**Gantry fibre laser marking machine**

**Who needs it**
- Job shops and equipment plants that mark large panels, moulds and batches of parts in one setting. Each orders a machine for its own hall; a production engineer sets it up and operators run it standing.

**Goals**
- An open gantry machine for marking with a fibre laser: 900 x 700 x 400 mm of travel.
- 20 W pulsed laser, to suit existing marking recipes.
- Any mark up to 150 mm square made in one go, without a seam.

**Targets**
- Travel speed: 400 mm/s across and along, 200 mm/s up and down.
- Marks within 0.3 mm of their place over the whole travel.
- Work up to 1,000 mm wide, 300 mm tall and 150 kg with its fixture.
- 3 kg of spare payload at the head for a nozzle or camera.
- Bed no higher than 800 mm.
- Floor space 2.2 m wide by 2.0 m deep, doors shut; 2.5 m headroom.
- At most 600 kg; can be rolled across a level hall, then stands firm.

**Must fit**
- Existing fixtures: M6 threads on a 50 mm grid.
- Supply: 380 V, three phases with neutral and earth, 16 A; 3.5 kW at most.

**Environment and safety**
- Indoor workshop, air cooling only, metal dust and marking debris.
- Open beam, Class 4: key control and remote interlock to IEC 60825-1, and an emergency stop.
- Nothing may drop when power fails.
- The operator can start a job with both hands on the work.

**Volume and maker**
- 30 a year, built to order.
- The maker is a general machine builder with machining, fabrication, sheet metal, finishing and assembly. Its suppliers offer castings, forgings, mouldings, profiles, heat treatment, electronics and standard machine elements.

---

**What has to move**

The first choice is whether anything heavy moves at all. A fixed scan head for the whole working area would need a field 900 mm wide. A 254 mm lens at 20 degrees each way gives about 175 mm, so 900 mm asks for a focal length near 1,300 mm. The spot grows about five times and its intensity falls to 1/26, which is useless at 20 W. So a small field travels.

Moving the table instead means 150 kg of work plus a 133 kg plate (1.5 x 1.23 x 0.0092 m x 7,850), and 1,230 + 700 mm of depth before anything stands behind it. A moving bridge with all it carries is about 80 kg, including the 3 kg of payload. The bridge moves and the table stays.

I put a scan head on Z, Z on X, and X on a bridge that runs on two Y modules, 1,300 mm apart on four posts. The soles of the posts leave 1,166 mm between them for the work. One Y screw at the side would be simpler, but 80 kg at 5 m/s² is 400 N acting 650 mm away. That is 260 N m on guide blocks 74 mm apart, or 3,500 N of racking force. Two screws on one command avoid it. The drives' alarm contacts lie in one stop loop, so neither side can run on alone.

**Screws, motors and stopping**

The long X screw decides its own lead. With a 17 mm root and 1,240 mm between bearings it whirls near 2,090 rpm. At 400 mm/s a 10 mm lead would need 2,400 rpm; a 20 x 20 screw needs 1,200. Y is shorter, and a 16 x 10 screw at 2,400 rpm stays below its whirl near 3,450 rpm. Z takes 16 x 5.

Thrust is 2π x 0.9 x torque / lead:
- Y: 2.39 N m gives 1,350 N a side, 2,700 N in all, against 400 N to accelerate the bridge.
- X: the same motor gives 675 N, against 150 N for 30 kg.
- Z: 1.27 N m gives 1,440 N, against 137 N of weight and 70 N of acceleration for 14 kg.

The surplus turns rotors and screws, and stops the axes. A limit sensor trips 2 mm past the stroke, and the buffers are at least 13 mm further on. To stop from 500 mm/s in 13 mm takes 9.6 m/s², which is 290 N for the X slide before the rotating parts, and these nearly double it. Z's motor has a spring-applied brake; the weight puts only 0.11 N m on the screw.

Each screw has an angular contact pair at the motor end and floats at the other. Two 6 mm dowels carry the bearing block's thrust: 4.3 kN at Z's peak over 57 mm² is 76 MPa.

**A bridge that must not twist**

Thirty kilograms hang about 210 mm ahead of the beam's middle, so torsion matters more than sag. The beam is a closed 6063 tube, 72 x 145 mm after milling, with walls of 8.5 and 9.5 mm. Sag under the slide is 300 x 1,300³ / (48 x 69,000 x 9.1 million) = 0.02 mm. The twist at midspan is about 0.00012 rad, which moves the spot 0.1 mm at the table, 740 mm below. The same wall as an open section has about 1/70 of the torsional stiffness, so the X module's own channel can't be the bridge.

The Y channels need no side beam. The post heads leave a gap of only 176 mm, which the channel spans.

**Getting light into the head**

The 7.5 kg source stays in the cabinet. Its fibre must not bend tighter than 150 mm and ends in a 34 x 220 mm isolator that can't be taken off. Straight behind the scan head there are only 144 mm before the Z plate. So the isolator stands upright in a housing, and a 45 degree mirror turns the beam forward. Three screws draw and three push the mirror's holder for alignment.

The cables of X and Z run in two drag chains of 75 mm radius. The fibre can't follow that, so it goes with the scan head's leads in a slit hose over a swivelling saddle on a mast. One length of 1,270 mm is slack for X and Y, and 840 mm rolls with Z. Ports in the table and the housing are 44 mm wide, so the isolator passes, and split flanges close them.

**Cabinet and table**

The frame is 50.8 x 3 mm square tube, welded, with DC01 skin. Threads sit in welded bushes, because a 3 mm wall holds only three turns of M6. The table is 9.2 mm S235, ground on top and nickel plated, with 357 M6 fixture holes. Welded trays keep what falls through them off the electrics. The front wall stands back 185 mm for feet and knees. Four castors serve for rolling; the levelling feet then lift them 1.3 mm clear.

**Making thirty a year**

Narrow module channels come to 77 m a year (two of 890 mm and one of 781 mm, times 30), enough for an extruded section. Its back, rail beds and datum shoulder are then milled. Carriages, bearing blocks and plates are milled 6061 in small batches. Sheet parts are laser-cut and bent, so a customer's change costs no tooling. Between the two the blanks go through an edge-rounding machine. That costs one more operation, but breaking edges by hand depends on the worker, and a missed edge cuts. Rails, screws, motors, drives, scan head, lens and source are bought.

**Assembly and service**

The frame is welded and coated, the electrics go in from behind, and the table is shimmed down. Modules are built on the bench. The Y modules are shimmed into one plane within 0.05 mm; above them dowels locate the risers, the beam and the X and Z modules. The right posts have 9.5 mm holes for M8 screws and are tightened last, with the bridge run to each end, so that it sets them parallel. The isolator is then led up, over the saddle and into its clamps. Two side doors and a screwed rear panel give access afterwards.

**Check against the brief**

- Travel 900 x 700 x 400 mm: met. Field: met, 175 mm. Laser 20 W: met.
- Speed: met on paper. The drives are set for 500 mm/s on X and Y and 250 on Z, but at 500 Y runs at 87 per cent of its whirling speed, so I promise 400, and its drives must be limited to 460, the usual 80 per cent.
- Mark placement within 0.3 mm: to be tested. Beam twist takes 0.1 mm, part of which calibration removes; the screws' lead error has still to be added.
- Work 1,000 mm wide: met, 1,166 between soles. Height 300 mm: met, with 415 under the Z module and a lens face that travels from 247 to 647 mm above the table. That leaves up to 347 mm over such work, for a focal length of 254.
- Load 150 kg: to be tested. All of it on the middle of one cross rail bends that rail 0.5 mm with fixed ends and 1.9 mm with free ones, so focus is set on the loaded work.
- Payload 3 kg: Z's motor carries it, with 207 of 1,440 N, but the model has no threads to hold it yet; the fold block must get them.
- Bed height: met, 700 mm. M6 grid: met.
- Floor space: width met, 1.99 m with the monitor and 2.12 m with the pedal beside it. Depth is 1.57 m with the gantry near mid-travel, and about 1.66 m once the mast is 91 mm further back; the hose loop at other positions is to be tested. Height is about 2.2 m with Z up, also to be tested.
- Mass: estimated at 500 kg, to be weighed. Rolling and standing: met by castors and feet; any three castors carry 750 kg.
- Supply: motors 2,650 W, source 150 W and the rest under 400 W make 3.2 kW; losses within 3.5 kW are to be tested. The drives take about 150 W of the 300 left, so the motors' losses must be worked out and the torque limits set to suit. Current: met, 13.8 of 16 A with two drives and all smaller loads on one phase.
- Air cooling and dust: metal dust can short the live parts and start a fire, so two fans blow in through filter mats, and the air leaves by the open slots. They sit one on each side of the source, since straight behind it its own fans would face them 77 mm away. The heat is about 700 W at most (source 150, drives about 150, the rest 400). To carry it off with the air 15 K warmer takes 140 m³/h, 52 per cent of the 270 that the two fans give in free air. Whether mats and slots leave that much, with the source's own fans running, is to be tested, and so are heat and dust in the cabinet.
- Key switch, interlock socket, stop, Z brake and foot pedal: met as fitted; the stop circuit is to be tested. A servo's brake holds about the motor's rated torque, here 1.27 N m against 0.11. Hands on the work are within reach of the beam and the moving head: this stays open, and the machine must get a guard or a light curtain that holds back beam and axes until the hands are out.

Other weak spots stay open too, and one of them can also hurt someone. The chip trays can only be emptied with the table lifted, so they must get covered clean-out openings. The fibre's route takes about 4.9 of its 5 m; if the moved mast takes more, a longer fibre must be ordered. At the rear end of Y the bridge stops 100 mm from the mast, but the chain arm comes within 83 mm and the hose clips within 54, both above 1,640 mm. An arm needs 120 mm, even with the bridge 25 mm past its stroke and the buffers squeezed, so this need is missed. Before release the mast must move 91 mm further back (120 + 25 - 54); whether the 1,270 mm of hose and the 5 m of fibre still reach without a bend under 150 mm has to be worked out, and the model still has the mast in its old place. The scan head's diamond pin has a narrow press fit, only 5 mm long, whose grip must be worked out.

design.py (build123d, millimetres) builds the pieces and their assembly, and ends with product, the parts list, where each made piece names the folder of its shop programs. Part 1 of 5:

FILE: design.py
"""Open gantry fibre laser marker, 900 x 700 x 400: a welded cabinet, four posts, four ball screw modules and a scan head."""
import math
from contextlib import contextmanager
from types import SimpleNamespace as Sizes

from build123d import *


# ---------------------------------------------------------------- stock and threads
SHEET, FLOOR_T, STIFF, PLATE = 1.52, 1.9, 2.66, 3.04  # sheet gauges; each bends on an inside radius of one thickness
PITCH = {3: 0.5, 4: 0.7, 5: 0.8, 6: 1, 8: 1.25, 20: 2.5, 25: 1.5}
CLEAR = {3: 3.4, 4: 4.5, 5: 5.5, 6: 6.6, 8: 9}
HEAD_BORE, HEAD_SINK = {4: 7.6, 5: 9.5, 6: 11}, {4: 4.5, 5: 5.5, 6: 6.5}
COUNTERSINK, SUNK = 13.6, 0.08  # for ISO 10642 M6, whose head then lies so far below the face
CLINCH = {3: 4.2, 4: 5.4}  # holes for self-clinching nuts, which carry all threads in sheet
PLUG_D, PLUG_HOLE, PLUG_L, STOP_PIN_L = 11.112, 11.2, 12, 16  # 7/16 inch bar, welded into the frame's tubes: plugs that carry its threads, and the doors' stops
PORT_D, PORT_FLANGE = 50, 64  # cable ports and their grommets
DOWEL_L, TIGHT, SLIP = {4: 12, 6: 16}, -0.02, 0.02  # ISO 2338 dowels are pressed into a hole reamed under size, and slip into one reamed over size
DOWEL_SLOT = 8  # the second dowel under X and under Z stands in a slot of this length, and so only sets the module's direction
DIAMOND = Sizes(d=3.98, land=1, waist=3, proud=7)  # the scan head's second pin bears on two lands, which lets the holes' distance differ by 0.07
SKIM = 0.5  # stock on the extruded faces that are milled true
SHIM_W, SHIM_SLOT, SHIM_REACH, MODULE_SHIM, BACKPLATE_SHIM = 50, 13, 20, 1.5, 3  # packs of slotted shims, picked at assembly and drawn at their mean thickness

# ---------------------------------------------------------------- cabinet
WIDTH, DEPTH, TABLE_Z, TABLE_T, TABLE_STOCK = 1500, 1230, 700, 9.2, 9.53
TABLE_R, EDGE_BREAK = 3, 0.5  # the table's corners, and the chamfer round its top
HALF_W, FRONT, REAR = WIDTH / 2, -DEPTH / 2, DEPTH / 2
OVERHANG, SILL_Z, FASCIA_Z, SOFFIT_Z = 185, 112, 578, 501
WALL_Y, FRAME_TOP = FRONT + OVERHANG, TABLE_Z - TABLE_T
SOFFIT_SLOPE = (FASCIA_Z - SOFFIT_Z) / OVERHANG
TUBE, TUBE_WALL, TUBE_R = 50.8, 3, 5  # welded frame
FRAME_X = HALF_W - SHEET - TUBE / 2
NOSE_Y, LEG_Y = FRONT + SHEET + TUBE / 2, (WALL_Y + SHEET + TUBE / 2, REAR - SHEET - TUBE / 2)
CROSS_Y = (20, 320)  # cross members above and below
MID_Y, FLOOR_Z, LINTEL_Z = sum(LEG_Y) / 2, SILL_Z + TUBE, FRAME_TOP - TUBE
LONG_RAIL, SILL_RAIL, SIDE_RAIL = 2 * FRAME_X - TUBE, LEG_Y[1] - LEG_Y[0] - TUBE, DEPTH - 2 * SHEET
TABLE_SCREW_X, TABLE_SCREW_Y = (-200, 200), (-580, -280, 85, 370)
TABLE_SCREWS = [(x, y) for x in TABLE_SCREW_X for y in (NOSE_Y, LEG_Y[1])] + [(s * FRAME_X, y) for s in (-1, 1) for y in TABLE_SCREW_Y]
GRID_PITCH, GRID_COUNT, GRID_Y = 50, (21, 17), -120  # M6 fixture holes
THREAD_BREAK = 0.3  # the mouths of the table's threads are countersunk by so much, and drawn plain like the threads
CHIP_TRAY_L, CHIP_TRAY_H, CHIP_TRAY_Z = 1100, 30, FRAME_TOP - 38  # closed trays between the top rails catch all that falls through the fixture holes
CHIP_BAYS = {"Front": (NOSE_Y + TUBE / 2, WALL_Y), "Middle": (LEG_Y[0] + TUBE / 2, CROSS_Y[0] - TUBE / 2), "Rear": (CROSS_Y[0] + TUBE / 2, CROSS_Y[1] - TUBE / 2)}
PAD_L, PAD_W, PAD_T, PAD_X = 250, 110, 12.7, 612
FOOT_X, FOOT_Y, FOOT_D = 714, (MID_Y - 455, MID_Y + 455), 100
CASTOR_X, CASTOR_H, CASTOR_WHEEL, CASTOR_TRAIL, CASTOR_SWIVEL, CASTOR_HOLES = 552, 98, 84, 22, -20, (60, 80)
VENT_L, VENT_W, VENT_PITCH, VENT_RISE, VENT_ROWS, VENT_Z = 28, 3, 34, 7.2, 13, 171
VENT_FIELDS = ((-508, 10), (0, 16), (508, 10))  # middle of each field, and slots in its long rows
SIDE_PORT, SIDE_PORT_D = (-462, 607), 60
DOOR_W, DOOR_H, DOOR_D, DOOR_Y, DOOR_GAP, DOOR_PIVOT, DOOR_WASHER = 694, 471, 25, 120, 3, 12, 3  # the right door is as the left one
DOOR_Z, PIVOT_X = FLOOR_Z + DOOR_WASHER + DOOR_H / 2, DOOR_W / 2 - DOOR_PIVOT
DOOR_SWING, STAY_R, STAY_LUG, STAY_CORNER, STOP_PIN_AT, STAY_EARTH, FRAME_EARTH = 90, 130, 20, 25, (139, 28), (20, 60), (-70, 15)  # places ahead of the pivot and inward
LATCH_X, LATCH_SHAFT, LATCH_SCREW = -305, 32, 52
DRAWER_W, DRAWER_H, DRAWER_PROUD, DRAWER_Z, CHEEK_X = 660, 62, 15, 607, 332
SLIDE_L, SLIDE_T, SLIDE_Y, SLIDE_HOLES, SLIDE_TRAVEL = 250, 12.7, -475, (-96, 96), 190
TRAY_D, TRAY_H = 300, 50
TRAY_Y = FRONT - DRAWER_PROUD + SHEET + TRAY_D / 2
RECESS_X, RECESS_W, RECESS_D, BUTTON_Z = 548, 310, 48, 598
BUTTON_X, STOP_X, USB_X, BUTTON_HOLE, USB_SCREW = (-86, -37, 12, 61), 115, -125, 22.3, 15  # holes to IEC 60947-5-1, size 22
BUTTON_SCREWS = [(x, y) for x in (-143, 0, 143) for y in (-31, 31)]
FAN_X, FAN_Z, FAN_HOLES = (-170, 210), 290, 105  # 120 mm fans in the rear panel, one on each side of the laser source
FILTER_FRAME, FILTER_MAT = 3, 10  # thickness of the frame under the fan's screws, and of the mat in its cover
REAR_SCREW_X, REAR_GAP, REAR_HOLE, REAR_WASHER = (-660, -330, 0, 330, 660), 3, 5.5, 1  # gap and wide holes take up the scatter of the weldment
REAR_SCREWS = [(x, z) for x in REAR_SCREW_X for z in (SILL_Z + TUBE / 2, FRAME_TOP - TUBE / 2)]
ISOLATOR_AT, MAINS_AT, REAR_EARTH, PEDAL_GLAND, GLAND_HOLE = (-600, 520), (-600, 230), (-470, 230), (-660, 250), 20.5
KEY_SWITCH_AT, INTERLOCK_AT, INTERLOCK_H = (-520, 450), (-470, 450), 14  # key control and remote interlock of a Class 4 laser, IEC 60825-1

# ---------------------------------------------------------------- electrics
BACKPLATE_X, BACKPLATE_Y, BACKPLATE_W, BACKPLATE_FLANGE, BACKPLATE_SCREW, DUCT_Z = -400, 120, 760, 40, 24, 355
LOOM_Z, DUCT_L, DUCT_SLOT, DUCT_SCREWS = 605, 720, 20, (-330, -10, 330)
ROW = 55  # the two rows of units begin this far above and below the duct's middle
DRIVE_AT = {"y left": 320, "y right": 260, "x": 120, "z": 60}
CARD_AT, BOARD_AT, SCAN_SUPPLY_AT, FILTER_AT, LASER_SUPPLY_AT, CONTROL_SUPPLY_AT = -40, -180, -310, 40, -120, -300
DIN_AT, DIN_L, DIN_DROP, BREAKER_AT, CONTACTOR_AT, RELAY_AT, TERMINALS_AT = 220, 270, 97, 300, 240, 200, 140
DIN_SCREW = DIN_L / 2 - 10
DRIVE = Sizes(w=50, h=160, d=150)
CONTROL_INPUT_Z = 27  # a drive's control supply input lies this far off the backplate
CARD = Sizes(w=100, h=150, d=30)
SCAN_SUPPLY, LASER_SUPPLY, CONTROL_SUPPLY, FILTER = Sizes(w=97, h=129, d=38), Sizes(w=215, h=115, d=30), Sizes(w=129, h=97, d=30), Sizes(w=60, h=100, d=50)
EAR = 6  # a unit's screws lie this far beyond its case
BOARD_W, BOARD_H, BOARD_T, BOARD_HOLES, BOARD_LIFT = 130, 90, 1.6, (120, 80), 12
BOARD_PLUG_IN, BOARD_PLUGS, SENSOR_PLUGS = 6, {"supply": -40, "safety": -20, "brake": 0, "card": 20, "pedal": 40}, dict(zip(DRIVE_AT, (-42, -17, 8, 33)))
EARTH_AT, FLOOR_EARTH, X_EARTH, Z_EARTH = (355, -160), (-425, -90), (-62, 45), (230, 0)
SOURCE_AT, SOURCE_HOLES, STAND_H, STAND_W, STAND_L, STAND_FOOT = (20, 350), (205, 240), 60, 240, 280, 25
COMPUTER_AT, COMPUTER_HOLES = (520, -140), (250, 160)

# ---------------------------------------------------------------- posts, mast and shelf
POST, POST_WALL, POST_R, POST_X, POST_Y = 101.6, 6.35, 9.5, 650, (-55, 515)
SOLE_W, SOLE_L, SOLE_T, SOLE_HOLES, SOLE_PLAY, SOLE_WASHER = 133.35, 200, 15.875, (96, 160), 1.5, 0.8  # the play lets the posts be set parallel
CAPITAL_W, CAPITAL_L, CAPITAL_T, CAPITAL_Y, CAPITAL_HOLES = 139.7, 312, 15, (-25, 463), 200
GUSSET_L, GUSSET_H, GUSSET_T, GUSSET_X = 125, 70, 6.35, 30
Y_BASE_Z, PORT_Z, POST_VENT_Z = 1265, 1198, 1143
POST_Z = TABLE_Z + SOLE_T
POST_L = Y_BASE_Z - MODULE_SHIM - CAPITAL_T - POST_Z
ARM_X, ARM_Z, ARM_SCREW, SPARE_HOLE_Z = 30, 861, 71, (1076, 1217)
MONITOR_AT, MONITOR_TURN, MONITOR_W, MONITOR_H, MONITOR_D, VESA = (992, -316, 921), -13, 488, 297, 45, 100
MAST_X, MAST_Y, MAST_D, MAST_WALL, MAST_TOP = -328, 750, 28.575, 4, 1852  # its base reaches back over the table's edge, so that the bridge stops 100 short of it; but an arm needs 120 and the hose clips come within 54, so it must still move 91 further back
MAST_BASE_X, MAST_BASE_W, MAST_BASE_T, MAST_LAND = (-485, -322), 54, 9.53, 30
MAST_SCREWS = [(x, LEG_Y[1] + y) for x in (-440, -390, -336) for y in (-17, 17)]
SLEEVE_D, SLEEVE_L, SLEEVE_SOCKET, STEM_D, STEM_PROUD = 34, 85, 40, 14.287, 17
BUSH = Sizes(bore=10, d=12, length=15, flange=18, t=1)  # the saddle swivels in it
JOURNAL_D, JOURNAL_L, KEEP_D, KEEP_W, KEEP_DROP, DOG_L, DOG_POINT = BUSH.bore - 0.05, 36, 7, 5, 24, 20, 3  # a dog point screw, locked by a nut, stands free in the stem's groove and keeps it in
FIBRE_R, HOSE_D, HOSE_X, HOSE_Y = 150, 21.2, -530, 535  # least bend radius of the delivery fibre, its slit hose, and where that leaves the table
FIBRE_PORT, FITTING_W, FITTING_T, FITTING_H, FITTING_SCREWS = 44, 64, 5, 25, 50  # the ports pass the isolator on its fibre, and split flanges close them
SADDLE_W, SADDLE_H, SADDLE_ANGLE, SADDLE_Z, TIE_ANGLE = 26, 26, 70, 1937, 25
WEB_L, WEB_T = 60, 4.76
HOSE_STAY_L, HOSE_STAY_W, HOSE_STAY_Z = 150, 30, 1480  # keeps the rising hose behind the bridge
SHELF_W, SHELF_L, SHELF_H, SHELF_Y, SHELF_DROP, SHELF_SCREWS = 133, 680, 28, 236, 17, (-25, 25)
TROUGH_L, TROUGH_Y, TROUGH_W, TROUGH_LIP, TROUGH_SCREW_Y = 900, 305, 100, 16, (0, 250, 500)
GAUGE_AT, PEDAL_AT = (705, -538), (-850, -530)

# ---------------------------------------------------------------- linear modules
# In a module x runs along the screw from the motor's face, y across, and z up from the channel's back. Back, bed
BED, WALL_TOP, WALL_STEP, WALL_FOOT, WALL_UPPER = 8, 57, 38, 9, 6
GROOVE_Z, GROOVE_W, GROOVE_D, END_SCREW_Z, END_SCREW_IN = 18, 4, 2, (10, 26), 5
COVER_EDGE, COVER_UNDER, COVER_T, COVER_SCREW_IN, COVER_PLAY = 68, 75, 1.9, 6, 0.4
BLOCK_H, BLOCK_X, RAIL_PITCH, MOUNT_Y, BED_DOWEL_Y, END_DOWEL_Z = 28, 37, 60, 22, 12, 34
DECK_UNDER, DECK_TOP, WING_TOP, COVER_RELIEF, FLAG_HOLES, FLAG_Z = 59, 67, 81, (10, 1.5), 40, 70
LANE_Z = BED + BLOCK_H
BRACKET_X, BRACKET_L, BRACKET_SCREW_X, FLANGE_T = 10, 44, (7, 22), 10
END_T, BULKHEAD_T, BULKHEAD_SEAT, SUPPORT_L, SUPPORT_SCREW, SUPPORT_STEP = 12, 20, 51, 30, 18, 9.5
BUFFER_D, BUFFER_H, BUFFER_STUD, BUFFER_Z, OVERRUN = 20, 20, 10, 48, 2  # a limit sensor trips OVERRUN past the stroke; two buffers are met 13 or more further on, and can give 10
COUPLING_L, COUPLING_GRIP, DRIVE_END, LOCK_THREAD, LOCK_NUT_L, COUPLING_BORE = 40, 18, 17, 16, 10, 44
SENSOR_Z, FLAT_SENSOR_Y, LEAD_Z = 33, -37.5, 14
LEAD_IN, END_FLOAT, BEARING_NIP = 0.5, 0.7, 0.1  # the fixed bearing stands proud by the nip, so that its cap clamps it
RAIL_15 = Sizes(w=15, h=15, screw=4, length=16, hole=4.5, head=7.5, sink=5.3, gap=4.3, block_w=34, block_l=61.4, steel_l=39.4, holes=26, deep=5)
RAIL_20 = Sizes(w=20, h=15.5, screw=5, length=14, hole=6, head=9.5, sink=8.5, gap=6, block_w=42, block_l=69, steel_l=48, holes=32, deep=7)
BALL_16 = Sizes(d=16, nut=28, flange=48, flat=40, pcd=38, angles=(-45, 0, 45), drive=10, fixed=(12, 28, 16), loose=(10, 26, 8), groove=9.6, lock=20)
BALL_20 = Sizes(d=20, nut=39, flange=62, flat=46, pcd=50, angles=(-30, 30), drive=12, fixed=(15, 32, 18), loose=(15, 32, 9), groove=14.3, lock=24)
SERVO_80 = Sizes(square=80, length=95, pilot=70, pcd=90, shaft=19, shaft_l=35, flange=8, screw=5, coupling=39, watts=750, torque=2.39)
SERVO_60 = Sizes(square=60, length=94, pilot=50, pcd=70, shaft=14, shaft_l=30, flange=7, screw=4, coupling=32, watts=400, torque=1.27)
NARROW = dict(half=70, axis=38, rail=RAIL_15, rail_y=43, ball=BALL_16, tunnel=25, cover=70, crown=54, cover_screw=30, wing=(72, 90), wing_screws=((-62, -30, 30, 62), 82), cap_screws=(23, 29),
              lane_l=120, wing_l=140, wing_dowel=0)
WIDE = dict(half=84, axis=35, rail=RAIL_20, rail_y=52.5, ball=BALL_20, tunnel=32, cover=57, crown=46, cover_screw=38, wing=(59, 75), wing_screws=((-36, 0, 36), 67), cap_screws=(28, 32),
            lane_l=124, wing_l=90, wing_dowel=11)
Y_MOTOR_Y, BRIDGE_Y, X_MOTOR_X, X_BACK_Y, HEAD_X, Z_TOP, Z_PLATE_Z = -276, 165, 777, 177, 66, 1920, 1330
X_END_COVER = 213
Y = Sizes(**NARROW, name="Y", servo=SERVO_80, lead=10, nut_l=57, start=30, end=920, rails=(32, 918), far=920, at=BRIDGE_Y - Y_MOTOR_Y, stroke=(125, 825), bulkheads=(),
          mounts=[y + s * CAPITAL_HOLES / 2 - Y_MOTOR_Y for y in CAPITAL_Y for s in (-1, 1)], dowels=(), sensor_side=-1)
X = Sizes(**WIDE, name="X", servo=SERVO_80, lead=20, nut_l=47, start=END_T, end=1510, rails=(224, 1316), far=1317, at=X_MOTOR_X - HEAD_X, stroke=(320, 1220), bulkheads=(X_END_COVER, 1327, 1498),
          mounts=(150, 380, 600, 900, 1150, 1400), dowels=(260, 1250), sensor_side=0)
Z = Sizes(**NARROW, name="Z", servo=SERVO_60, lead=5, nut_l=50, start=END_T, end=793, rails=(121, 791), far=793, at=Z_TOP - Z_PLATE_Z, stroke=(275, 675), bulkheads=(110,),
          mounts=(330, 410, 496), dowels=(285, 520), sensor_side=1)
Y_COVER_LAP, Y_BLOCK_R = 12, 6
LEDGE_L, LEDGE_Z, TAIL_EAVES, TAIL_TOP = X.bulkheads[1] - X.end + X_END_COVER, DECK_TOP + 1, 62, X.crown - 1  # the tail block of X reaches over the carriage to the seam of the cover
STRIP_T, STRIP_IN, STRIP_SCREWS, STRIP_GROOVE, DEEP_SEAT, INNER_SEAT, DEEP_BORE, TICK_PITCH = 1.21, 63, (40, 400, 760, 1120, 1480), 5, 46, 60, 9, 10

# ---------------------------------------------------------------- bridge
RISER_W, RISER_L, RISER_T, RISER_Y, RISER_SINK = 180, 198, 20, 151, 10
BRIDGE_Z = Y_BASE_Z + WING_TOP + RISER_T
X_RISE = X.half + 0.5  # the X module hangs on the beam's dowels, clear of the risers
X_AXIS_Z, BRIDGE_LEFT, BRIDGE_RIGHT = BRIDGE_Z + X_RISE, X_MOTOR_X - X.end, X_MOTOR_X - END_T
BEAM_TUBE, BEAM_SKIM, BEAM_BOLTS, BEAM_DOWEL = Sizes(w=73.025, h=146.05, wall=9.525, r=0.4), 1, (100, 32), 70  # stock tube, milled on its front and underside
BEAM_D, BEAM_H, BEAM_WALL = BEAM_TUBE.w - BEAM_SKIM, BEAM_TUBE.h - BEAM_SKIM, BEAM_TUBE.wall - BEAM_SKIM
BEAM_Y = X_BACK_Y + BEAM_D / 2
FENCE_L, FENCE_H, FENCE_X, FENCE_Z, FENCE_SCREWS = 1270, 50, -95, BEAM_H - 24, (-600, -200, 200, 600)
HOOD_L, HOOD_D, HOOD_LIP, HOOD_SCREWS, HOOD_SCREW_Z = 1483, 70, 27, (100, 540, 980, 1420), 30
HOOD_SLOT = (240, 1295)  # clears the wing by 5 or more when the buffers are squeezed home
BOX_PILLAR, BOX_PILLARS = 15, (1, 40)  # standoffs from the X motor plate to the roof of the end box
BOX_X, BOX_L, BOX_H, BOX_FRONT, BOX_CHAMFER, BOX_TAB, BOX_SCREW_Z = 765, 112, X_RISE + X.half + BOX_PILLAR + SHEET, 96, 28, 24, (25, 68, 111)
ADAPTER_W, ADAPTER_H, ADAPTER_T = 146, 284, 12
Z_BACK_Y = X_BACK_Y - WING_TOP - ADAPTER_T
JUNCTION_AT, JUNCTION = (94, -38), Sizes(w=54, h=50, d=48)

# ---------------------------------------------------------------- drag chains
LINK, LINK_H, LINK_W, LINK_PLATE, LINK_BAR, LINK_PIN, CHAIN_R = 45, 42, 66, 4, 4, 14, 75
LINK_TURN = 2 * math.degrees(math.asin(LINK / 2 / CHAIN_R))
ANCHOR_X, ANCHOR_SCREWS, TOW_T = 37, 30, 9.53
Y_CHAIN = Sizes(name="y chain", links=24, start=(776, -55, BRIDGE_Z - TOW_T - LINK_H / 2 - 2 * CHAIN_R), way=(0, 1, 0), reach=355, sign=1, flip=0, on="frame", to="bridge")
X_CHAIN = Sizes(name="x chain", links=36, start=(490, BEAM_Y, BRIDGE_Z + BEAM_H + LINK_H / 2), way=(-1, 0, 0), reach=451, sign=-1, flip=180, on="bridge", to="x slide")
Y_CHAIN.cores, X_CHAIN.cores = [(18, 0)], [(6, -8), (5, 0), (4, 8), (4, 15)]  # diameter and place across, of the bundle or of each cable
TROUGH_Z = Y_CHAIN.start[2] - LINK_H / 2 - FLOOR_T
TOW_Y, TOW_SCREWS = Y_CHAIN.start[1] + Y_CHAIN.reach - ANCHOR_X, [(757, BEAM_Y - 20), (757, BEAM_Y + 10)]
ARM_W, ARM_L, ARM_DROP, ARM_TIP, ARM_HOLES, ARM_HOLE_DROP = 124, 173, 58, 18, 80, 46
ARM_TOP = X_CHAIN.start[2] + 2 * CHAIN_R - LINK_H / 2

# ---------------------------------------------------------------- optics
Z_PLATE_W, Z_PLATE_L, Z_PLATE_T = 180, 150, 12
HOUSING_W, HOUSING_D, HOUSING_L, HOUSING_Z, HOUSING_WALL, HOUSING_R, HOUSING_SCREWS, LID_T = 90, 100, 374, 1199, 4, 6, (76, 86), 10
HOUSING_BACK = Z_BACK_Y - WING_TOP - Z_PLATE_T
BEAM_AT = HOUSING_BACK - HOUSING_D / 2  # y of the laser beam on its way down
ISOLATOR_D, ISOLATOR_L, ISOLATOR_Z, CLAMP_Z, CLAMP_T, CLAMP_W, CLAMP_SCREWS, CLAMP_BOLT_Y, KEY_HOLE = 34, 220, 1270, (1300, 1385), 16, 56, 36, -24, 10
HEAD_LEADS, COMBINER_SCREW = [(-6.5, -41), (6.5, -41)], 28
NECK_L, NECK_D, NECK_FLANGE, NECK_FLANGE_T, NECK_BORE, NECK_PILOT, NECK_SPIGOT, NECK_SCREWS = 65, 48, 72, 7, 20, 30, 2, 43
FOLD_TOP = HOUSING_Z - LID_T - NECK_L
FOLD_W, FOLD_H, FOLD_BACK, FOLD_FRONT, FOLD_SLOPE, FOLD_FLANGE, FOLD_FLANGE_T, FOLD_SCREWS, BEAM_BORE = 80, 75, 44, 82, 46, 100, 8, (90, 40), 18
HEAD_W, HEAD_L, HEAD_H, HEAD_Z, HEAD_PLATE_T = 96.5, 114, 94, 1064, 12
ENTRY_Z, LENS_SIDE, LENS_FORWARD, LENS_EDGE, LENS_L, GLASS_DROP, MIRROR_RISE = 22.3, 8.25, 43, 44, 32, 29, 10
HEAD_SCREWS, HEAD_DOWELS = [(x, z) for x in (-22, 32) for z in (-7, 15)], [(-22, 0), (32, 0)]  # the scan head's face: M5 on 54 x 22, two 4 mm dowels
BEAM_Z = HEAD_Z + ENTRY_Z
FOLD_UP = FOLD_TOP - BEAM_Z
SLOPE_OUT = (FOLD_BACK + FOLD_H - FOLD_UP - FOLD_SLOPE) / math.sqrt(2)  # from the fold mirror's face to the block's slope
MIRROR_D, MIRROR_T, MIRROR_POCKET, MIRROR_SINK = 25, 3, 25.4, 1.5
HOLDER_D, HOLDER_BORE, HOLDER_FLANGE, HOLDER_T, HOLDER_CIRCLE, HOLDER_GAP, HOLDER_CORD = 28, 28.8, 50, 5, 41, 2.4, 3  # three screws draw and three push: the mirror tips 0.9 degrees each way
GUIDE_OUTLINE, GUIDE_FOOT, GUIDE_SCREWS = [(-6, 0), (50, 0), (50, 20), (-14, 174), (-44, 174), (-36, 110), (-6, 85)], 21, [(6, -14), (38, -14)]
CLIP_W, CLIP_T, CLIP_LEGS, CLIP_ARM = 14, 2.3, 1.8, 20
CLIP_AT, CLIP_PITCH, CLIP_LEAN = (-48, 139), 40, 12  # two clips hold the hose fast behind Z, and lean its arch clear of the motor

# ---------------------------------------------------------------- features that many pieces share
UP, DOWN, LEFT, RIGHT, AHEAD, BACK = (0, 0, 1), (0, 0, -1), (-1, 0, 0), (1, 0, 0), (0, -1, 0), (0, 1, 0)
LOW, CUT = (Align.CENTER, Align.CENTER, Align.MIN), Mode.SUBTRACT


def facing(point, way):
    return Plane(origin=point, z_dir=way).location


def corners(a, b):
    return [(i * a / 2, j * b / 2) for i in (-1, 1) for j in (-1, 1)]


def block(x0, x1, y0, y1, z0, z1, mode=Mode.ADD):
    with Locations(((x0 + x1) / 2, (y0 + y1) / 2, (z0 + z1) / 2)):
        Box(abs(x1 - x0), abs(y1 - y0), abs(z1 - z0), mode=mode)


def bosses(points, way, d, length, mode=Mode.ADD):
    with Locations(*[facing(p, way) for p in points]):
        Cylinder(d / 2, length, align=LOW, mode=mode)


def holes(points, way, d, depth):
    bosses(points, way, d, depth, CUT)


def tapped(points, way, d, depth):
    """Blind threads, drilled two and a half pitches deeper."""
    holes(points, way, d, depth)
    holes(points, way, round(d - PITCH[d], 1), depth + 2.5 * PITCH[d])


def counterbored(points, way, screw, sink, depth):
    holes(points, way, CLEAR[screw], depth)
    holes(points, way, HEAD_BORE[screw], sink)


def coned(points, way, d, mouth, depth):
    """Holes with a 90 degree mouth: a countersink, or the lead-in of a seat."""
    holes(points, way, d, depth)
    with Locations(*[facing(p, way) for p in points]):
        Cone(mouth / 2, d / 2, (mouth - d) / 2, align=LOW, mode=CUT)


def seat(point, way, d, depth):
    coned([point], way, d, d + 2 * LEAD_IN, depth)


def dowel_holes(points, way, d, fit, depth=0):
    if points:
        holes(points, way, d + fit, depth or DOWEL_L[d] / 2 + 1)


def outline(plane, points, radius=0):
    turning = sum(a[0] * b[1] - a[1] * b[0] for a, b in zip(points, points[1:] + points[:1]))
    with BuildSketch(plane) as sketch:
        Polygon(*(points if turning > 0 else points[::-1]), align=None)
        if radius:
            fillet(sketch.vertices(), radius)
    return sketch.sketch


def mirrored(half):
    return half + [(-a, b) for a, b in reversed(half)]


def panel(plane, w, h, radius=0, at=(0, 0)):
    return outline(plane, [(at[0] + a, at[1] + b) for a, b in mirrored([(w / 2, -h / 2), (w / 2, h / 2)])], radius)


def turned(points):
    """A body of revolution about z from (diameter, z) points."""
    revolve(outline(Plane.XZ, [(d / 2, z) for d, z in points]), Axis.Z)


def folded(plane, line, t=SHEET):
    """The section of a bent sheet: one face follows the line, and the metal lies to its left."""
    points = [Vector(p) for p in line]
    ways = [(b - a).normalized() for a, b in zip(points, points[1:])]
    lefts = [Vector(-w.Y, w.X) for w in [ways[0], *ways, ways[-1]]]
    other = [p + (a + b) * (t / (1 + a.dot(b))) for p, a, b in zip(points, lefts, lefts[1:])]
    with BuildSketch(plane) as sketch:
        Polygon(*points, *other[::-1], align=None)
        for k in range(1, len(line) - 1):
            inside, outside = (other[k], points[k]) if ways[k - 1].cross(ways[k]).Z > 0 else (points[k], other[k])
            fillet(sketch.vertices().sort_by_distance(inside)[0], t)
            fillet(sketch.vertices().sort_by_distance(outside)[0], 2 * t)
    return sketch.sketch


def pan(length, width, height, t=SHEET):
    """A sheet on z = 0 with four flanges folded up, relieved at the corners."""
    relief, gap = 2 * t + 1, t + 0.3
    for plane, a, b in ((Plane.XZ, length / 2, width / 2), (Plane.YZ, width / 2, length / 2)):
        extrude(folded(plane, [(-a, height), (-a, 0), (a, 0), (a, height)], t), b - relief, both=True)
        for s in (-1, 1):
            extrude(panel(plane, t, height - relief, at=(s * (a - t / 2), (height + relief) / 2)), b - gap, both=True)


def pierced(blank, hole, places):
    """A flat blank with many like holes."""
    return Face(blank.face().outer_wire(), [*blank.face().inner_wires(), *(Pos(p) * hole for p in places)])


def slot(length, width):
    with BuildSketch(Plane.XZ) as sketch:
        SlotOverall(length, width)
    return sketch.sketch.wire()


def square_tube(length, side=TUBE, wall=TUBE_WALL, radius=TUBE_R, plane=Plane.YZ):
    extrude(panel(plane, side, side, radius), length / 2, both=True)
    extrude(panel(plane, side - 2 * wall, side - 2 * wall, radius - wall), length / 2, both=True, mode=CUT)


# ================================================================ cabinet
def by_pivot(side, ahead=0, inward=0):
    """A place beside a door's pivot."""
    return side * (HALF_W - DOOR_PIVOT - inward), DOOR_Y + PIVOT_X - ahead


def plug(length, thread=0):
    with BuildPart() as bar:
        Cylinder(PLUG_D / 2, length, align=LOW)
        if thread:
            holes([(0, 0, 0)], UP, thread, length)
    return bar.part


def make_weld_bush():
    return plug(PLUG_L, 6)


def make_small_weld_bush():
    return plug(PLUG_L, 4)


def make_stop_pin():
    return plug(STOP_PIN_L)


def make_leg():
    with BuildPart() as leg:
        square_tube(LINTEL_Z - SILL_Z)
        holes([(0, 0, TUBE / 2)], DOWN, CLEAR[6], TUBE_WALL)  # vent for welding
    return leg.part


def make_long_rail():
    with BuildPart() as rail:
        square_tube(LONG_RAIL)
        holes([(BACKPLATE_X + BACKPLATE_SCREW, 0, TUBE / 2)], DOWN, PLUG_HOLE, TUBE_WALL)  # for a bush of the backplate; in the two front rails it stays a vent
    return rail.part


def make_nose_rail():
    with BuildPart() as rail:
        square_tube(LONG_RAIL)
        holes([(x, 0, TUBE / 2) for x in TABLE_SCREW_X], DOWN, PLUG_HOLE, TUBE_WALL)
    return rail.part


def make_rear_rail():
    with BuildPart() as rail:
        add(make_nose_rail())
        holes([(x, TUBE / 2, 0) for x in REAR_SCREW_X], AHEAD, PLUG_HOLE, TUBE_WALL)
    return rail.part


def make_rear_sill_rail():
    with BuildPart() as rail:
        square_tube(LONG_RAIL)
        holes([(x, TUBE / 2, 0) for x in REAR_SCREW_X], AHEAD, PLUG_HOLE, TUBE_WALL)
    return rail.part


def sill_rail(side):
    with BuildPart() as rail:
        square_tube(SILL_RAIL, plane=Plane.XZ)
        holes([(side * (FOOT_X - FRAME_X), y - MID_Y, -TUBE / 2) for y in FOOT_Y], UP, 21, TUBE_WALL)
        holes([(x - side * FRAME_X, y - MID_Y, TUBE / 2) for x, y in (by_pivot(side), by_pivot(side, *STOP_PIN_AT))], DOWN, PLUG_HOLE, TUBE_R)
    return rail.part


def make_left_sill_rail():
    return sill_rail(-1)


def make_right_sill_rail():
    return sill_rail(1)


def top_rail(side):
    with BuildPart() as rail:
        square_tube(SIDE_RAIL, plane=Plane.XZ)
        holes([(0, y, TUBE / 2) for y in TABLE_SCREW_Y], DOWN, PLUG_HOLE, TUBE_WALL)
        holes([(x - side * FRAME_X, y, -TUBE / 2) for x, y in (by_pivot(side), by_pivot(side, *STOP_PIN_AT), by_pivot(side, *FRAME_EARTH))], UP, PLUG_HOLE, TUBE_R)
    return rail.part


def make_left_top_rail():
    return top_rail(-1)


def make_right_top_rail():
    return top_rail(1)


def make_foot_pad():
    with BuildPart() as pad:
        extrude(panel(Plane.XY, PAD_L, PAD_W, 6), PAD_T)
        holes([(FOOT_X - PAD_X, 0, 0)], UP, 20, PAD_T)
        holes([(CASTOR_X - PAD_X + x, y, 0) for x, y in corners(*CASTOR_HOLES)], UP, 8, PAD_T)
    return pad.part


def make_table():
    grid = [p.position + (0, GRID_Y) for p in GridLocations(GRID_PITCH, GRID_PITCH, *GRID_COUNT)]
    bolts = [(s * POST_X + a, y + b) for s in (-1, 1) for y in POST_Y for a, b in corners(*SOLE_HOLES)]
    with BuildPart() as table:
        with BuildSketch(mode=Mode.PRIVATE) as blank:
            RectangleRounded(WIDTH, DEPTH, TABLE_R)
            for d, places in ((8, bolts), (PORT_D, [(s * POST_X, POST_Y[0]) for s in (-1, 1)]), (6, MAST_SCREWS), (CLEAR[6], TABLE_SCREWS),
                              (FIBRE_PORT, [(HOSE_X, HOSE_Y)]), (4, [(HOSE_X + a, HOSE_Y + b) for a, b in corners(FITTING_SCREWS, FITTING_SCREWS)])):
                with Locations(*places):
                    Circle(d / 2, mode=CUT)
        extrude(pierced(blank, Wire.make_circle(3), grid), TABLE_T, UP, clean=False)
        chamfer(table.faces().sort_by(Axis.Z)[-1].outer_wire().edges(), EDGE_BREAK)
        with Locations(*[facing((*p, TABLE_T), DOWN) for p in TABLE_SCREWS]):
            Cone(COUNTERSINK / 2, CLEAR[6] / 2, (COUNTERSINK - CLEAR[6]) / 2, align=LOW, mode=CUT)
    return table.part


def chip_tray(bay):  # its corners are welded shut
    front, rear = CHIP_BAYS[bay]
    with BuildPart() as tray:
        pan(CHIP_TRAY_L, rear - front, CHIP_TRAY_H)
    return tray.part


def make_front_chip_tray():
    return chip_tray("Front")


def make_middle_chip_tray():
    return chip_tray("Middle")


def make_rear_chip_tray():
    return chip_tray("Rear")


def make_front_panel():
    slots = [(x + (k - (count - row % 2 - 1) / 2) * VENT_PITCH, 0, VENT_Z + row * VENT_RISE) for x, count in VENT_FIELDS for row in range(VENT_ROWS) for k in range(count - row % 2)]
    with BuildPart() as front:
        with BuildSketch(Plane.XZ, mode=Mode.PRIVATE) as blank:
            with Locations((0, (SILL_Z + FRAME_TOP) / 2)):
                Rectangle(WIDTH - 2 * SHEET, FRAME_TOP - SILL_Z)
            with Locations((0, (FASCIA_Z + LINTEL_Z) / 2)):
                Rectangle(2 * (CHEEK_X + STIFF + 3), LINTEL_Z - FASCIA_Z + 3, mode=CUT)  # way of the drawer
            with Locations((RECESS_X, BUTTON_Z)):
                Circle(PORT_D / 2, mode=CUT)
            with Locations((-FRAME_X, FRAME_TOP), (FRAME_X, FRAME_TOP)):
                Rectangle(TUBE + 2, 2 * TUBE + 2, mode=CUT)
        extrude(pierced(blank.sketch, slot(VENT_L, VENT_W), slots), SHEET, BACK, clean=False)
    return front.part


def make_side_panel():
    with BuildPart() as side:
        extrude(outline(Plane.YZ, [(REAR, SILL_Z), (REAR, FRAME_TOP), (FRONT, FRAME_TOP), (FRONT, FASCIA_Z), (WALL_Y, SOFFIT_Z), (WALL_Y, SILL_Z)]), SHEET / 2, both=True)
        extrude(panel(Plane.YZ, DOOR_W + 2 * DOOR_GAP, DOOR_H + 2 * DOOR_GAP, 2, (DOOR_Y, DOOR_Z)), SHEET, both=True, mode=CUT)
        holes([(-SHEET / 2, *SIDE_PORT)], RIGHT, SIDE_PORT_D, SHEET)
    return side.part


def make_rear_panel():
    with BuildPart() as rear:
        slots = [(x + p.position.X, 0, FAN_Z + p.position.Y) for x in FAN_X for p in GridLocations(VENT_PITCH, VENT_RISE, 3, VENT_ROWS)]
        blank = panel(Plane.XZ, WIDTH - 2 * (SHEET + REAR_GAP), FRAME_TOP - REAR_GAP - SILL_Z, at=(0, (SILL_Z + FRAME_TOP - REAR_GAP) / 2))
        extrude(pierced(blank, slot(VENT_L + 2, VENT_W + 2), slots), SHEET, AHEAD)
        holes([(x + a, 0, FAN_Z + b) for x in FAN_X for a, b in corners(FAN_HOLES, FAN_HOLES)], AHEAD, CLEAR[4], SHEET)
        holes([(x, 0, z) for x, z in REAR_SCREWS], AHEAD, REAR_HOLE, SHEET)
        holes([(REAR_EARTH[0], 0, REAR_EARTH[1])], AHEAD, CLEAR[4], SHEET)
        holes([(x, 0, z) for x, z in (ISOLATOR_AT, KEY_SWITCH_AT)], AHEAD, BUTTON_HOLE, SHEET)
        holes([(x, 0, z) for x, z in (MAINS_AT, INTERLOCK_AT)], AHEAD, GLAND_HOLE, SHEET)
    return rear.part


def make_fascia():
    run, behind = OVERHANG - 0.6, FASCIA_Z - RECESS_D * SOFFIT_SLOPE
    with BuildPart() as fascia:
        extrude(folded(Plane.YZ, [(0, FRAME_TOP), (0, FASCIA_Z), (run, FASCIA_Z - run * SOFFIT_SLOPE)]), HALF_W - SHEET, both=True)
        block(-CHEEK_X - STIFF, CHEEK_X + STIFF, 0, OVERHANG, SOFFIT_Z, LINTEL_Z, CUT)
        notch = [(-1, LINTEL_Z), (RECESS_D, LINTEL_Z), (RECESS_D + 10 * SOFFIT_SLOPE, behind + 10), (RECESS_D - 10 * SOFFIT_SLOPE, behind - 10), (-1, behind - 10)]
        extrude(outline(Plane.YZ.offset(RECESS_X), notch), RECESS_W / 2, both=True, mode=CUT)
    return fascia.part


def make_drawer_cheek():
    tail = SLIDE_Y + SLIDE_L / 2 + 10
    with BuildPart() as cheek:
        extrude(outline(Plane.YZ, [(FRONT, LINTEL_Z), (FRONT, FASCIA_Z), (WALL_Y, SOFFIT_Z), (WALL_Y, FASCIA_Z), (tail, FASCIA_Z), (tail, LINTEL_Z)]), STIFF / 2, both=True)
        holes([(-STIFF / 2, SLIDE_Y + y, DRAWER_Z) for y in SLIDE_HOLES], RIGHT, CLINCH[4], STIFF)
    return cheek.part


def make_button_recess():
    half, flat = RECESS_W / 2, RECESS_D - 4
    low = FASCIA_Z - RECESS_D * SOFFIT_SLOPE
    with BuildPart() as recess:
        extrude(folded(Plane.XY.offset(low), [(half, 0), (half, RECESS_D), (-half, RECESS_D), (-half, 0)]), LINTEL_Z - low)
        extrude(outline(Plane.YZ, [(0, FASCIA_Z), (flat, low), (0, low)]), half, both=True, mode=CUT)
        extrude(panel(Plane.XZ.offset(-RECESS_D), RECESS_W - 34, 48, 3, (0, BUTTON_Z)), SHEET, mode=CUT)
        holes([(x, RECESS_D, BUTTON_Z + z) for x, z in BUTTON_SCREWS], AHEAD, CLINCH[3], SHEET)
    return recess.part


def make_button_plate():
    with BuildPart() as plate:
        extrude(panel(Plane.XY, RECESS_W - 8, 78, 2), -SHEET)
        holes([(x, 0, 0) for x in (*BUTTON_X, STOP_X)], DOWN, BUTTON_HOLE, SHEET)
        holes([(*p, 0) for p in BUTTON_SCREWS] + [(USB_X, s * USB_SCREW, 0) for s in (-1, 1)], DOWN, CLEAR[3], SHEET)
        extrude(panel(Plane.XY, 9, 17, 1, (USB_X, 0)), -SHEET, mode=CUT)  # USB type A
    return plate.part


def make_door():
    with BuildPart() as door:
        pan(DOOR_W, DOOR_H, DOOR_D)
        holes([(PIVOT_X, -DOOR_H / 2, DOOR_PIVOT)], BACK, 8.3, DOOR_H)
        extrude(panel(Plane.XY, 23, 91, 1, (LATCH_X, 0)), SHEET, mode=CUT)
        holes([(LATCH_X, s * LATCH_SCREW, 0) for s in (-1, 1)], UP, CLEAR[4], SHEET)
    return door.part


def make_door_stay():  # a quadrant about the pivot, above and below; its lug meets the stop pin
    face = -STOP_PIN_AT[1] - PLUG_D / 2
    heel = face - STAY_LUG
    with BuildPart() as stay:
        with BuildSketch():
            Polygon((STAY_CORNER, 0), (2 * STAY_R, 0), (heel, 2 * STAY_R), (heel, STAY_CORNER), (0, STAY_CORNER), align=None)
            Circle(STAY_R, mode=Mode.INTERSECT)
            with Locations((face - STAY_LUG / 2, STAY_R - STAY_LUG)):
                RectangleRounded(STAY_LUG, 4 * STAY_LUG, 4)
            with Locations(STAY_EARTH):
                Circle(CLINCH[4] / 2, mode=CUT)
        extrude(amount=STIFF / 2, both=True)
    return stay.part


def make_door_jamb():  # the door shuts on its lip, and the latch's cam turns behind it
    with BuildPart() as jamb:
        extrude(folded(Plane.XZ, [(-28, SHEET), (-DOOR_GAP, SHEET), (-DOOR_GAP, DOOR_D), (14, DOOR_D)]), DOOR_H / 2 - 6, both=True)
    return jamb.part


def make_drawer_front():
    with BuildPart() as front:
        pan(DRAWER_W, DRAWER_H, DRAWER_PROUD)
    return front.part


def make_drawer_tray():
    half = CHEEK_X - SLIDE_T
    with BuildPart() as tray:
        pan(2 * half, TRAY_D, TRAY_H)
        holes([(-half, SLIDE_Y - TRAY_Y + y, TRAY_H / 2) for y in SLIDE_HOLES], RIGHT, CLEAR[4], 2 * half)
    return tray.part


FLOOR_NUTS = [FLOOR_EARTH, *[(SOURCE_AT[0] + x, SOURCE_AT[1] + y) for x, y in corners(STAND_W + STAND_FOOT, SOURCE_HOLES[1])],
              *[(COMPUTER_AT[0] + x, COMPUTER_AT[1] + y) for x, y in corners(*COMPUTER_HOLES)]]


def make_floor():
    half, length = FRAME_X - 8, SILL_RAIL + TUBE
    with BuildPart() as floor:
        extrude(panel(Plane.XY, 2 * half, length, at=(0, MID_Y)), FLOOR_T)
        with Locations(*[(s * FRAME_X, y) for s in (-1, 1) for y in LEG_Y]):
            Box(TUBE + 12, TUBE + 12, 10, mode=CUT)
        holes([(BACKPLATE_X + BACKPLATE_SCREW, y, 0) for y in CROSS_Y], UP, CLEAR[6], FLOOR_T)
        holes([(*p, 0) for p in FLOOR_NUTS], UP, CLINCH[4], FLOOR_T)
        with Locations(*[by_pivot(s, *STOP_PIN_AT) for s in (-1, 1)]):
            Box(24, 24, 10, mode=CUT)
        holes([(*PEDAL_GLAND, 0)], UP, GLAND_HOLE, FLOOR_T)
    return floor.part


def ears(unit):
    """Where the two screws of a unit on the backplate lie, from its middle."""
    return [(s * (unit.w / 2 - 8), s * (unit.h / 2 + EAR)) for s in (-1, 1)]


UNITS = [*[("Servo drive", DRIVE, x, 1) for x in DRIVE_AT.values()], ("Marking card", CARD, CARD_AT, 1), ("Scanner supply", SCAN_SUPPLY, SCAN_SUPPLY_AT, 1),
         ("Mains filter", FILTER, FILTER_AT, -1), ("Laser supply", LASER_SUPPLY, LASER_SUPPLY_AT, -1), ("Control supply", CONTROL_SUPPLY, CONTROL_SUPPLY_AT, -1)]
BOARD_UP = ROW + 30 + BOARD_H / 2
BOARD_SCREWS = [(BOARD_AT + x, BOARD_UP + y) for x, y in corners(*BOARD_HOLES)]
BACKPLATE_NUTS = [*[(x + a, row * (ROW + unit.h / 2) + b) for _, unit, x, row in UNITS for a, b in ears(unit)], *[(x, 0) for x in DUCT_SCREWS],
                  *[(DIN_AT + s * DIN_SCREW, -DIN_DROP) for s in (-1, 1)], EARTH_AT]
BACKPLATE_PORTS = [(BACKPLATE_Y - POST_Y[0], LOOM_Z - DUCT_Z - 8), (BOARD_AT, LOOM_Z - DUCT_Z - 8)]


def make_backplate():  # its face is z = 0 and the duct runs along x
    low, high = FLOOR_Z + FLOOR_T - DUCT_Z, LINTEL_Z - BACKPLATE_SHIM - DUCT_Z
    with BuildPart() as plate:
        extrude(folded(Plane.YZ, [(high, -BACKPLATE_FLANGE), (high, 0), (low, 0), (low, -BACKPLATE_FLANGE)], STIFF), BACKPLATE_W / 2, both=True)
        holes([(BACKPLATE_Y - y, low, -BACKPLATE_SCREW) for y in CROSS_Y], BACK, 7, high - low)
        holes([(*p, 0) for p in BACKPLATE_NUTS], DOWN, CLINCH[4], STIFF)
        holes([(*p, 0) for p in BOARD_SCREWS], DOWN, CLINCH[3], STIFF)
        holes([(*p, 0) for p in BACKPLATE_PORTS], DOWN, PORT_D, STIFF)
    return plate.part


def make_source_stand():
    half = STAND_W / 2
    with BuildPart() as stand:
        extrude(folded(Plane.XZ, mirrored([(half + STAND_FOOT, FLOOR_T), (half, FLOOR_T), (half, STAND_H)]), FLOOR_T), STAND_L / 2, both=True)
        holes([(*p, 0) for p in corners(STAND_W + STAND_FOOT, SOURCE_HOLES[1])], UP, CLEAR[4], FLOOR_T)
        holes([(*p, STAND_H) for p in corners(*SOURCE_HOLES)], DOWN, CLINCH[4], FLOOR_T)
        with BuildSketch(Plane.XY.offset(STAND_H)):
            with GridLocations(1, 40, 1, 5):
                SlotOverall(160, 20)
        extrude(amount=-FLOOR_T, mode=CUT)
    return stand.part


def make_interface_board():
    with BuildPart() as board:
        extrude(panel(Plane.XY, BOARD_W, BOARD_H), BOARD_T)
        holes([(*p, 0) for p in corners(*BOARD_HOLES)], UP, 3.2, BOARD_T)
    return board.part


# ================================================================ posts, mast and shelf
def make_sole_plate():
    with BuildPart() as sole:
        Box(SOLE_W, SOLE_L, SOLE_T, align=LOW)
        holes([(*p, 0) for p in corners(*SOLE_HOLES)], UP, 8 + SOLE_PLAY, SOLE_T)
        holes([(0, 0, 0)], UP, PORT_FLANGE + 4, SOLE_T)
    return sole.part


def make_post_head():
    with BuildPart() as head:
        Box(CAPITAL_W, CAPITAL_L, CAPITAL_T, align=LOW)
        holes([(*p, 0) for p in corners(2 * MOUNT_Y, CAPITAL_HOLES)], UP, 6, CAPITAL_T)
    return head.part


def make_gusset():
    with BuildPart() as gusset:
        extrude(outline(Plane.YZ, [(8, 0), (GUSSET_L, 0), (GUSSET_L, -4), (4, -GUSSET_H), (0, -GUSSET_H), (0, -8)]), GUSSET_T / 2, both=True)
    return gusset.part


def post(port=None, shelf=False, arm=False):
    with BuildPart() as tube:
        square_tube(POST_L, POST, POST_WALL, POST_R, Plane.XY.offset(POST_L / 2))
        holes([(-POST / 2, 0, POST_VENT_Z - POST_Z)], RIGHT, CLEAR[5], POST_WALL)
        if port:
            holes([(0, 0, PORT_Z - POST_Z)], port, PORT_D, POST)
        if shelf:
            holes([(POST / 2, y, TROUGH_Z - SHELF_DROP - POST_Z) for y in SHELF_SCREWS], LEFT, 6, POST_WALL)
        if arm:
            holes([(ARM_X, -POST / 2, z - POST_Z) for z in (ARM_Z - ARM_SCREW, ARM_Z + ARM_SCREW, *SPARE_HOLE_Z)], BACK, 6, POST_WALL)
    return tube.part


def make_front_left_post():
    return post(AHEAD)

def make_rear_left_post():
    return post()


def make_front_right_post():
    return post(RIGHT, shelf=True, arm=True)


def make_rear_right_post():
    return post(shelf=True)


SHELF_X = POST_X + POST / 2 + SHELF_W / 2
TROUGH_X = SHELF_X + SHELF_W / 2
TROUGH_SCREWS = [(TROUGH_X - 14, y) for y in TROUGH_SCREW_Y]
Y_ANCHOR_SCREWS = [(Y_CHAIN.start[0] + s * ANCHOR_SCREWS / 2, Y_CHAIN.start[1] - ANCHOR_X) for s in (-1, 1)]


def make_shelf():  # lies on its top, turned about y
    with BuildPart() as shelf:
        pan(SHELF_W, SHELF_L, SHELF_H, PLATE)
        holes([(SHELF_W / 2, y + s - SHELF_Y, SHELF_DROP) for y in POST_Y for s in SHELF_SCREWS], LEFT, 7, PLATE)
        holes([(-SHELF_W / 2, y + s - SHELF_Y, SHELF_DROP) for y in POST_Y for s in SHELF_SCREWS], RIGHT, 9, PLATE)  # ways for the 5 mm key
        holes([(SHELF_X - x, y - SHELF_Y, 0) for x, y in TROUGH_SCREWS + Y_ANCHOR_SCREWS], UP, CLINCH[4], PLATE)
    return shelf.part


def make_chain_trough():
    with BuildPart() as trough:
        extrude(folded(Plane.XZ, [(-TROUGH_W, 0), (0, 0), (0, TROUGH_LIP)], FLOOR_T), TROUGH_L / 2, both=True)
        holes([(x - TROUGH_X, y - TROUGH_Y, 0) for x, y in TROUGH_SCREWS + Y_ANCHOR_SCREWS], UP, CLEAR[4], FLOOR_T)
    return trough.part


def make_mast_base():
    (left, right), front = MAST_BASE_X, REAR - MAST_BASE_W
    with BuildPart() as base:
        extrude(outline(Plane.XY, [(left, REAR), (left, front), (right, front), (MAST_X + MAST_LAND, MAST_Y + MAST_LAND), (MAST_X - MAST_LAND, MAST_Y + MAST_LAND)], 5), MAST_BASE_T)
        holes([(*p, 0) for p in MAST_SCREWS], UP, CLEAR[6], MAST_BASE_T)
    return base.part


MAST_L = MAST_TOP - TABLE_Z - MAST_BASE_T
SLEEVE_TOP = MAST_TOP - SLEEVE_SOCKET + SLEEVE_L
STEM_Z = SLEEVE_TOP + BUSH.t
SADDLE_FLOOR = FIBRE_R - HOSE_D / 2 - SHEET


def make_mast():
    with BuildPart() as mast:
        Cylinder(MAST_D / 2, MAST_L, align=LOW)
        holes([(0, 0, 0)], UP, MAST_D - 2 * MAST_WALL, MAST_L)
    return mast.part


SOCKET_D, STEM_BORE = 28.8, BUSH.bore + 0.2


def make_mast_sleeve():
    with BuildPart() as sleeve:
        Cylinder(SLEEVE_D / 2, SLEEVE_L, align=LOW)
        chamfer(sleeve.edges().filter_by(GeomType.CIRCLE), 1)
        seat((0, 0, 0), UP, SOCKET_D, SLEEVE_SOCKET)
        holes([(0, 0, 0)], UP, STEM_BORE, SLEEVE_L)
        seat((0, 0, SLEEVE_L), DOWN, BUSH.d, BUSH.length)  # flanged bush, H7
        holes([(0, 0, SLEEVE_L + BUSH.t - KEEP_DROP)], BACK, 6, SLEEVE_D)
    return sleeve.part


def make_hose_stay():
    with BuildPart() as stay:
        extrude(panel(Plane.XZ, HOSE_STAY_L + 2 * CLIP_ARM, HOSE_STAY_W, 5, (-HOSE_STAY_L / 2, 0)), -WEB_T)
        holes([(-HOSE_STAY_L, 0, 0)], BACK, CLEAR[5], WEB_T)
    return stay.part


def make_saddle_stem():  # its shoulder, z = 0, runs on the flange of the bush
    low, high = -KEEP_DROP - KEEP_W / 2, KEEP_W / 2 - KEEP_DROP
    with BuildPart() as stem:
        turned([(0, -JOURNAL_L), (JOURNAL_D - 2 * LEAD_IN, -JOURNAL_L), (JOURNAL_D, LEAD_IN - JOURNAL_L), (JOURNAL_D, low), (KEEP_D, low), (KEEP_D, high), (JOURNAL_D, high),
                (JOURNAL_D, 0), (STEM_D, 0), (STEM_D, STEM_PROUD), (0, STEM_PROUD)])
    return stem.part


def make_saddle_web():
    with BuildPart() as web:
        with BuildSketch(Plane.XZ):
            Rectangle(WEB_L, FIBRE_R, align=(Align.CENTER, Align.MIN))
            with Locations((0, SADDLE_Z - FIBRE_R - STEM_Z - STEM_PROUD)):
                Circle(SADDLE_FLOOR, mode=Mode.INTERSECT)
        extrude(amount=WEB_T / 2, both=True)
    return web.part


def saddle_arc(inner, outer, radius=0):
    reach = 2 * outer * math.tan(math.radians(SADDLE_ANGLE / 2))
    with BuildSketch(Plane.XZ) as sketch:
        Circle(outer)
        Circle(inner, mode=CUT)
        Polygon((0, 0), (reach, 2 * outer), (-reach, 2 * outer), align=None, mode=Mode.INTERSECT)
        if radius:
            fillet(sketch.vertices(), radius)
    return sketch.sketch


def make_saddle():  # the rolled floor of an open trough, into which the hose is laid
    with BuildPart() as saddle:
        extrude(saddle_arc(SADDLE_FLOOR, SADDLE_FLOOR + SHEET), SADDLE_W / 2, both=True)
    return saddle.part


def make_saddle_cheek():
    with BuildPart() as cheek:
        extrude(saddle_arc(FIBRE_R + HOSE_D / 2 - SADDLE_H, FIBRE_R + HOSE_D / 2, 3), SHEET / 2, both=True)
    return cheek.part


# ================================================================ linear modules
def shoulder(m):
    """Where the ball thread begins, behind coupling, lock nut and fixed bearing."""
    return m.servo.shaft_l - COUPLING_GRIP + COUPLING_L + 1 + LOCK_THREAD + m.ball.fixed[2]


def support_face(m):
    return shoulder(m) - m.ball.fixed[2]


def rail_holes(m):
    count = (m.rails[1] - m.rails[0] - 12) // RAIL_PITCH + 1
    return [sum(m.rails) / 2 + (k - (count - 1) / 2) * RAIL_PITCH for k in range(count)]


def end_screws(m):
    return [(s * (m.half - END_SCREW_IN), z) for s in (-1, 1) for z in END_SCREW_Z]


def end_dowels(m, x):
    return [(x, s * (m.half - WALL_FOOT / 2), END_DOWEL_Z) for s in (-1, 1)]


def bed_dowels(*places):
    return [(x, s * BED_DOWEL_Y, BED) for x in places for s in (-1, 1)]


def buffer_places(m, x):
    return [(x, s * (m.rail_y - 3), BUFFER_Z) for s in (-1, 1)]


def motor_screws(servo):
    return corners(*[servo.pcd / math.sqrt(2)] * 2)


def nut_screws(ball):
    return [(s * ball.pcd / 2 * math.cos(math.radians(a)), ball.pcd / 2 * math.sin(math.radians(a))) for s in (-1, 1) for a in ball.angles]


def support_screws(m):
    return [(SUPPORT_L / 2 + x, y) for x, y in corners(SUPPORT_SCREW, 2 * m.tunnel - 12)]


def bracket_screws(m):
    return [(x, s * (m.tunnel - 6)) for x in BRACKET_SCREW_X for s in (-1, 1)]


def block_screws(m):
    return [(x + a, y + b) for x, y in corners(2 * BLOCK_X, 2 * m.rail_y) for a, b in corners(m.rail.holes, m.rail.holes)]


def wing_screws(m):
    return [(x, s * m.wing_screws[1]) for x in m.wing_screws[0] for s in (-1, 1)]


def wing_dowels(m):
    return [(s * m.wing_dowel, s * sum(m.wing) / 2) for s in (-1, 1)]


def sensor_places(m):
    """Limit, home and limit."""
    edge = OVERRUN + (m.wing_l / 2 if m.sensor_side else BLOCK_X + m.rail.steel_l / 2)
    return m.stroke[0] - edge, m.stroke[0] - edge + 35, m.stroke[1] + edge


def under_cover(m, half):
    """The outline of a plate across the module, on which the cover lies."""
    fall, crown = (COVER_UNDER - COVER_EDGE) / (m.cover - m.crown), m.crown - COVER_PLAY
    eaves = [(half, COVER_UNDER - (half - crown) * fall)] if half > crown else []
    return mirrored([(half, 0), *eaves, (min(half, crown), COVER_UNDER)])


def channel_section(m, stock=0):
    """As milled, or with stock as extruded."""
    h, ledge, low, high, raw = m.half, m.rail_y + m.rail.w / 2, GROOVE_Z - GROOVE_W / 2, GROOVE_Z + GROOVE_W / 2, BED + SKIM
    wall = [(h - 1 - stock, -stock), (h, 1), (h, low), (h - GROOVE_D, low), (h - GROOVE_D, high), (h, high), (h, WALL_TOP), (h - WALL_UPPER, WALL_TOP),
            (h - WALL_UPPER, WALL_STEP + 3), (h - WALL_FOOT, WALL_STEP), (h - WALL_FOOT, raw)]
    datum = [(ledge + 4, raw), (ledge + 4, BED + 3), (ledge - stock, BED + 3), (ledge - stock, BED + stock)]  # the first rail lies against this shoulder
    run_out = [] if stock else [(-ledge - 2, BED), (-ledge - 2, raw)]
    return wall + datum + run_out + [(-y, z) for y, z in reversed(wall)]


def channel(m):
    with BuildPart() as base:
        extrude(outline(Plane.YZ.offset(m.start), channel_section(m)), m.end - m.start)
        holes([(x, s * m.rail_y, 0) for x in rail_holes(m) for s in (-1, 1)], UP, m.rail.screw, BED)
        holes([(support_face(m) + x, y, 0) for x, y in support_screws(m)], UP, 5, BED)
        dowel_holes(bed_dowels(support_face(m) + SUPPORT_L / 2, *m.bulkheads), DOWN, 6, TIGHT)
        if m.dowels:
            dowel_holes([(m.dowels[0], 0, 0)], UP, 6, SLIP)
            with BuildSketch():
                with Locations((m.dowels[1], 0)):
                    SlotOverall(DOWEL_SLOT, 6 + SLIP)
            extrude(amount=BED, mode=CUT)
        dowel_holes(end_dowels(m, m.start), RIGHT, 4, TIGHT)
        if m.far == m.end:
            dowel_holes(end_dowels(m, m.end), LEFT, 4, TIGHT)
        coned([(x, s * MOUNT_Y, BED) for x in m.mounts for s in (-1, 1)], DOWN, CLEAR[6], COUNTERSINK, BED)
        tapped([(m.start, *p) for p in end_screws(m)], RIGHT, 4, 12)
        tapped([(m.end, *p) for p in end_screws(m)], LEFT, 4, 12)
        if m.bulkheads:
            holes([(x, s * (m.tunnel - 6), 0) for x in m.bulkheads for s in (-1, 1)], UP, 5, BED)
        if m.sensor_side:
            holes([(x, m.sensor_side * m.half, SENSOR_Z) for x in sensor_places(m)], (0, -m.sensor_side, 0), 3, WALL_FOOT)
    return base.part


def make_y_channel():
    return channel(Y)


def make_x_channel():
    with BuildPart() as base:
        add(channel(X))
        tapped([(x, X.half - WALL_UPPER / 2, WALL_TOP) for x in STRIP_SCREWS], DOWN, 3, 8)
        holes([(x, FLAT_SENSOR_Y, 0) for x in sensor_places(X)], UP, 3, BED)
        holes([(x, -X.half, HOOD_SCREW_Z) for x in HOOD_SCREWS], BACK, 3, WALL_FOOT)
    return base.part


def make_z_channel():
    with BuildPart() as base:
        add(channel(Z))
        holes([(JUNCTION_AT[0] + b, JUNCTION_AT[1] + a, 0) for a, b in ears(JUNCTION)] + [(*Z_EARTH, 0)], UP, 4, BED + SKIM)
    return base.part
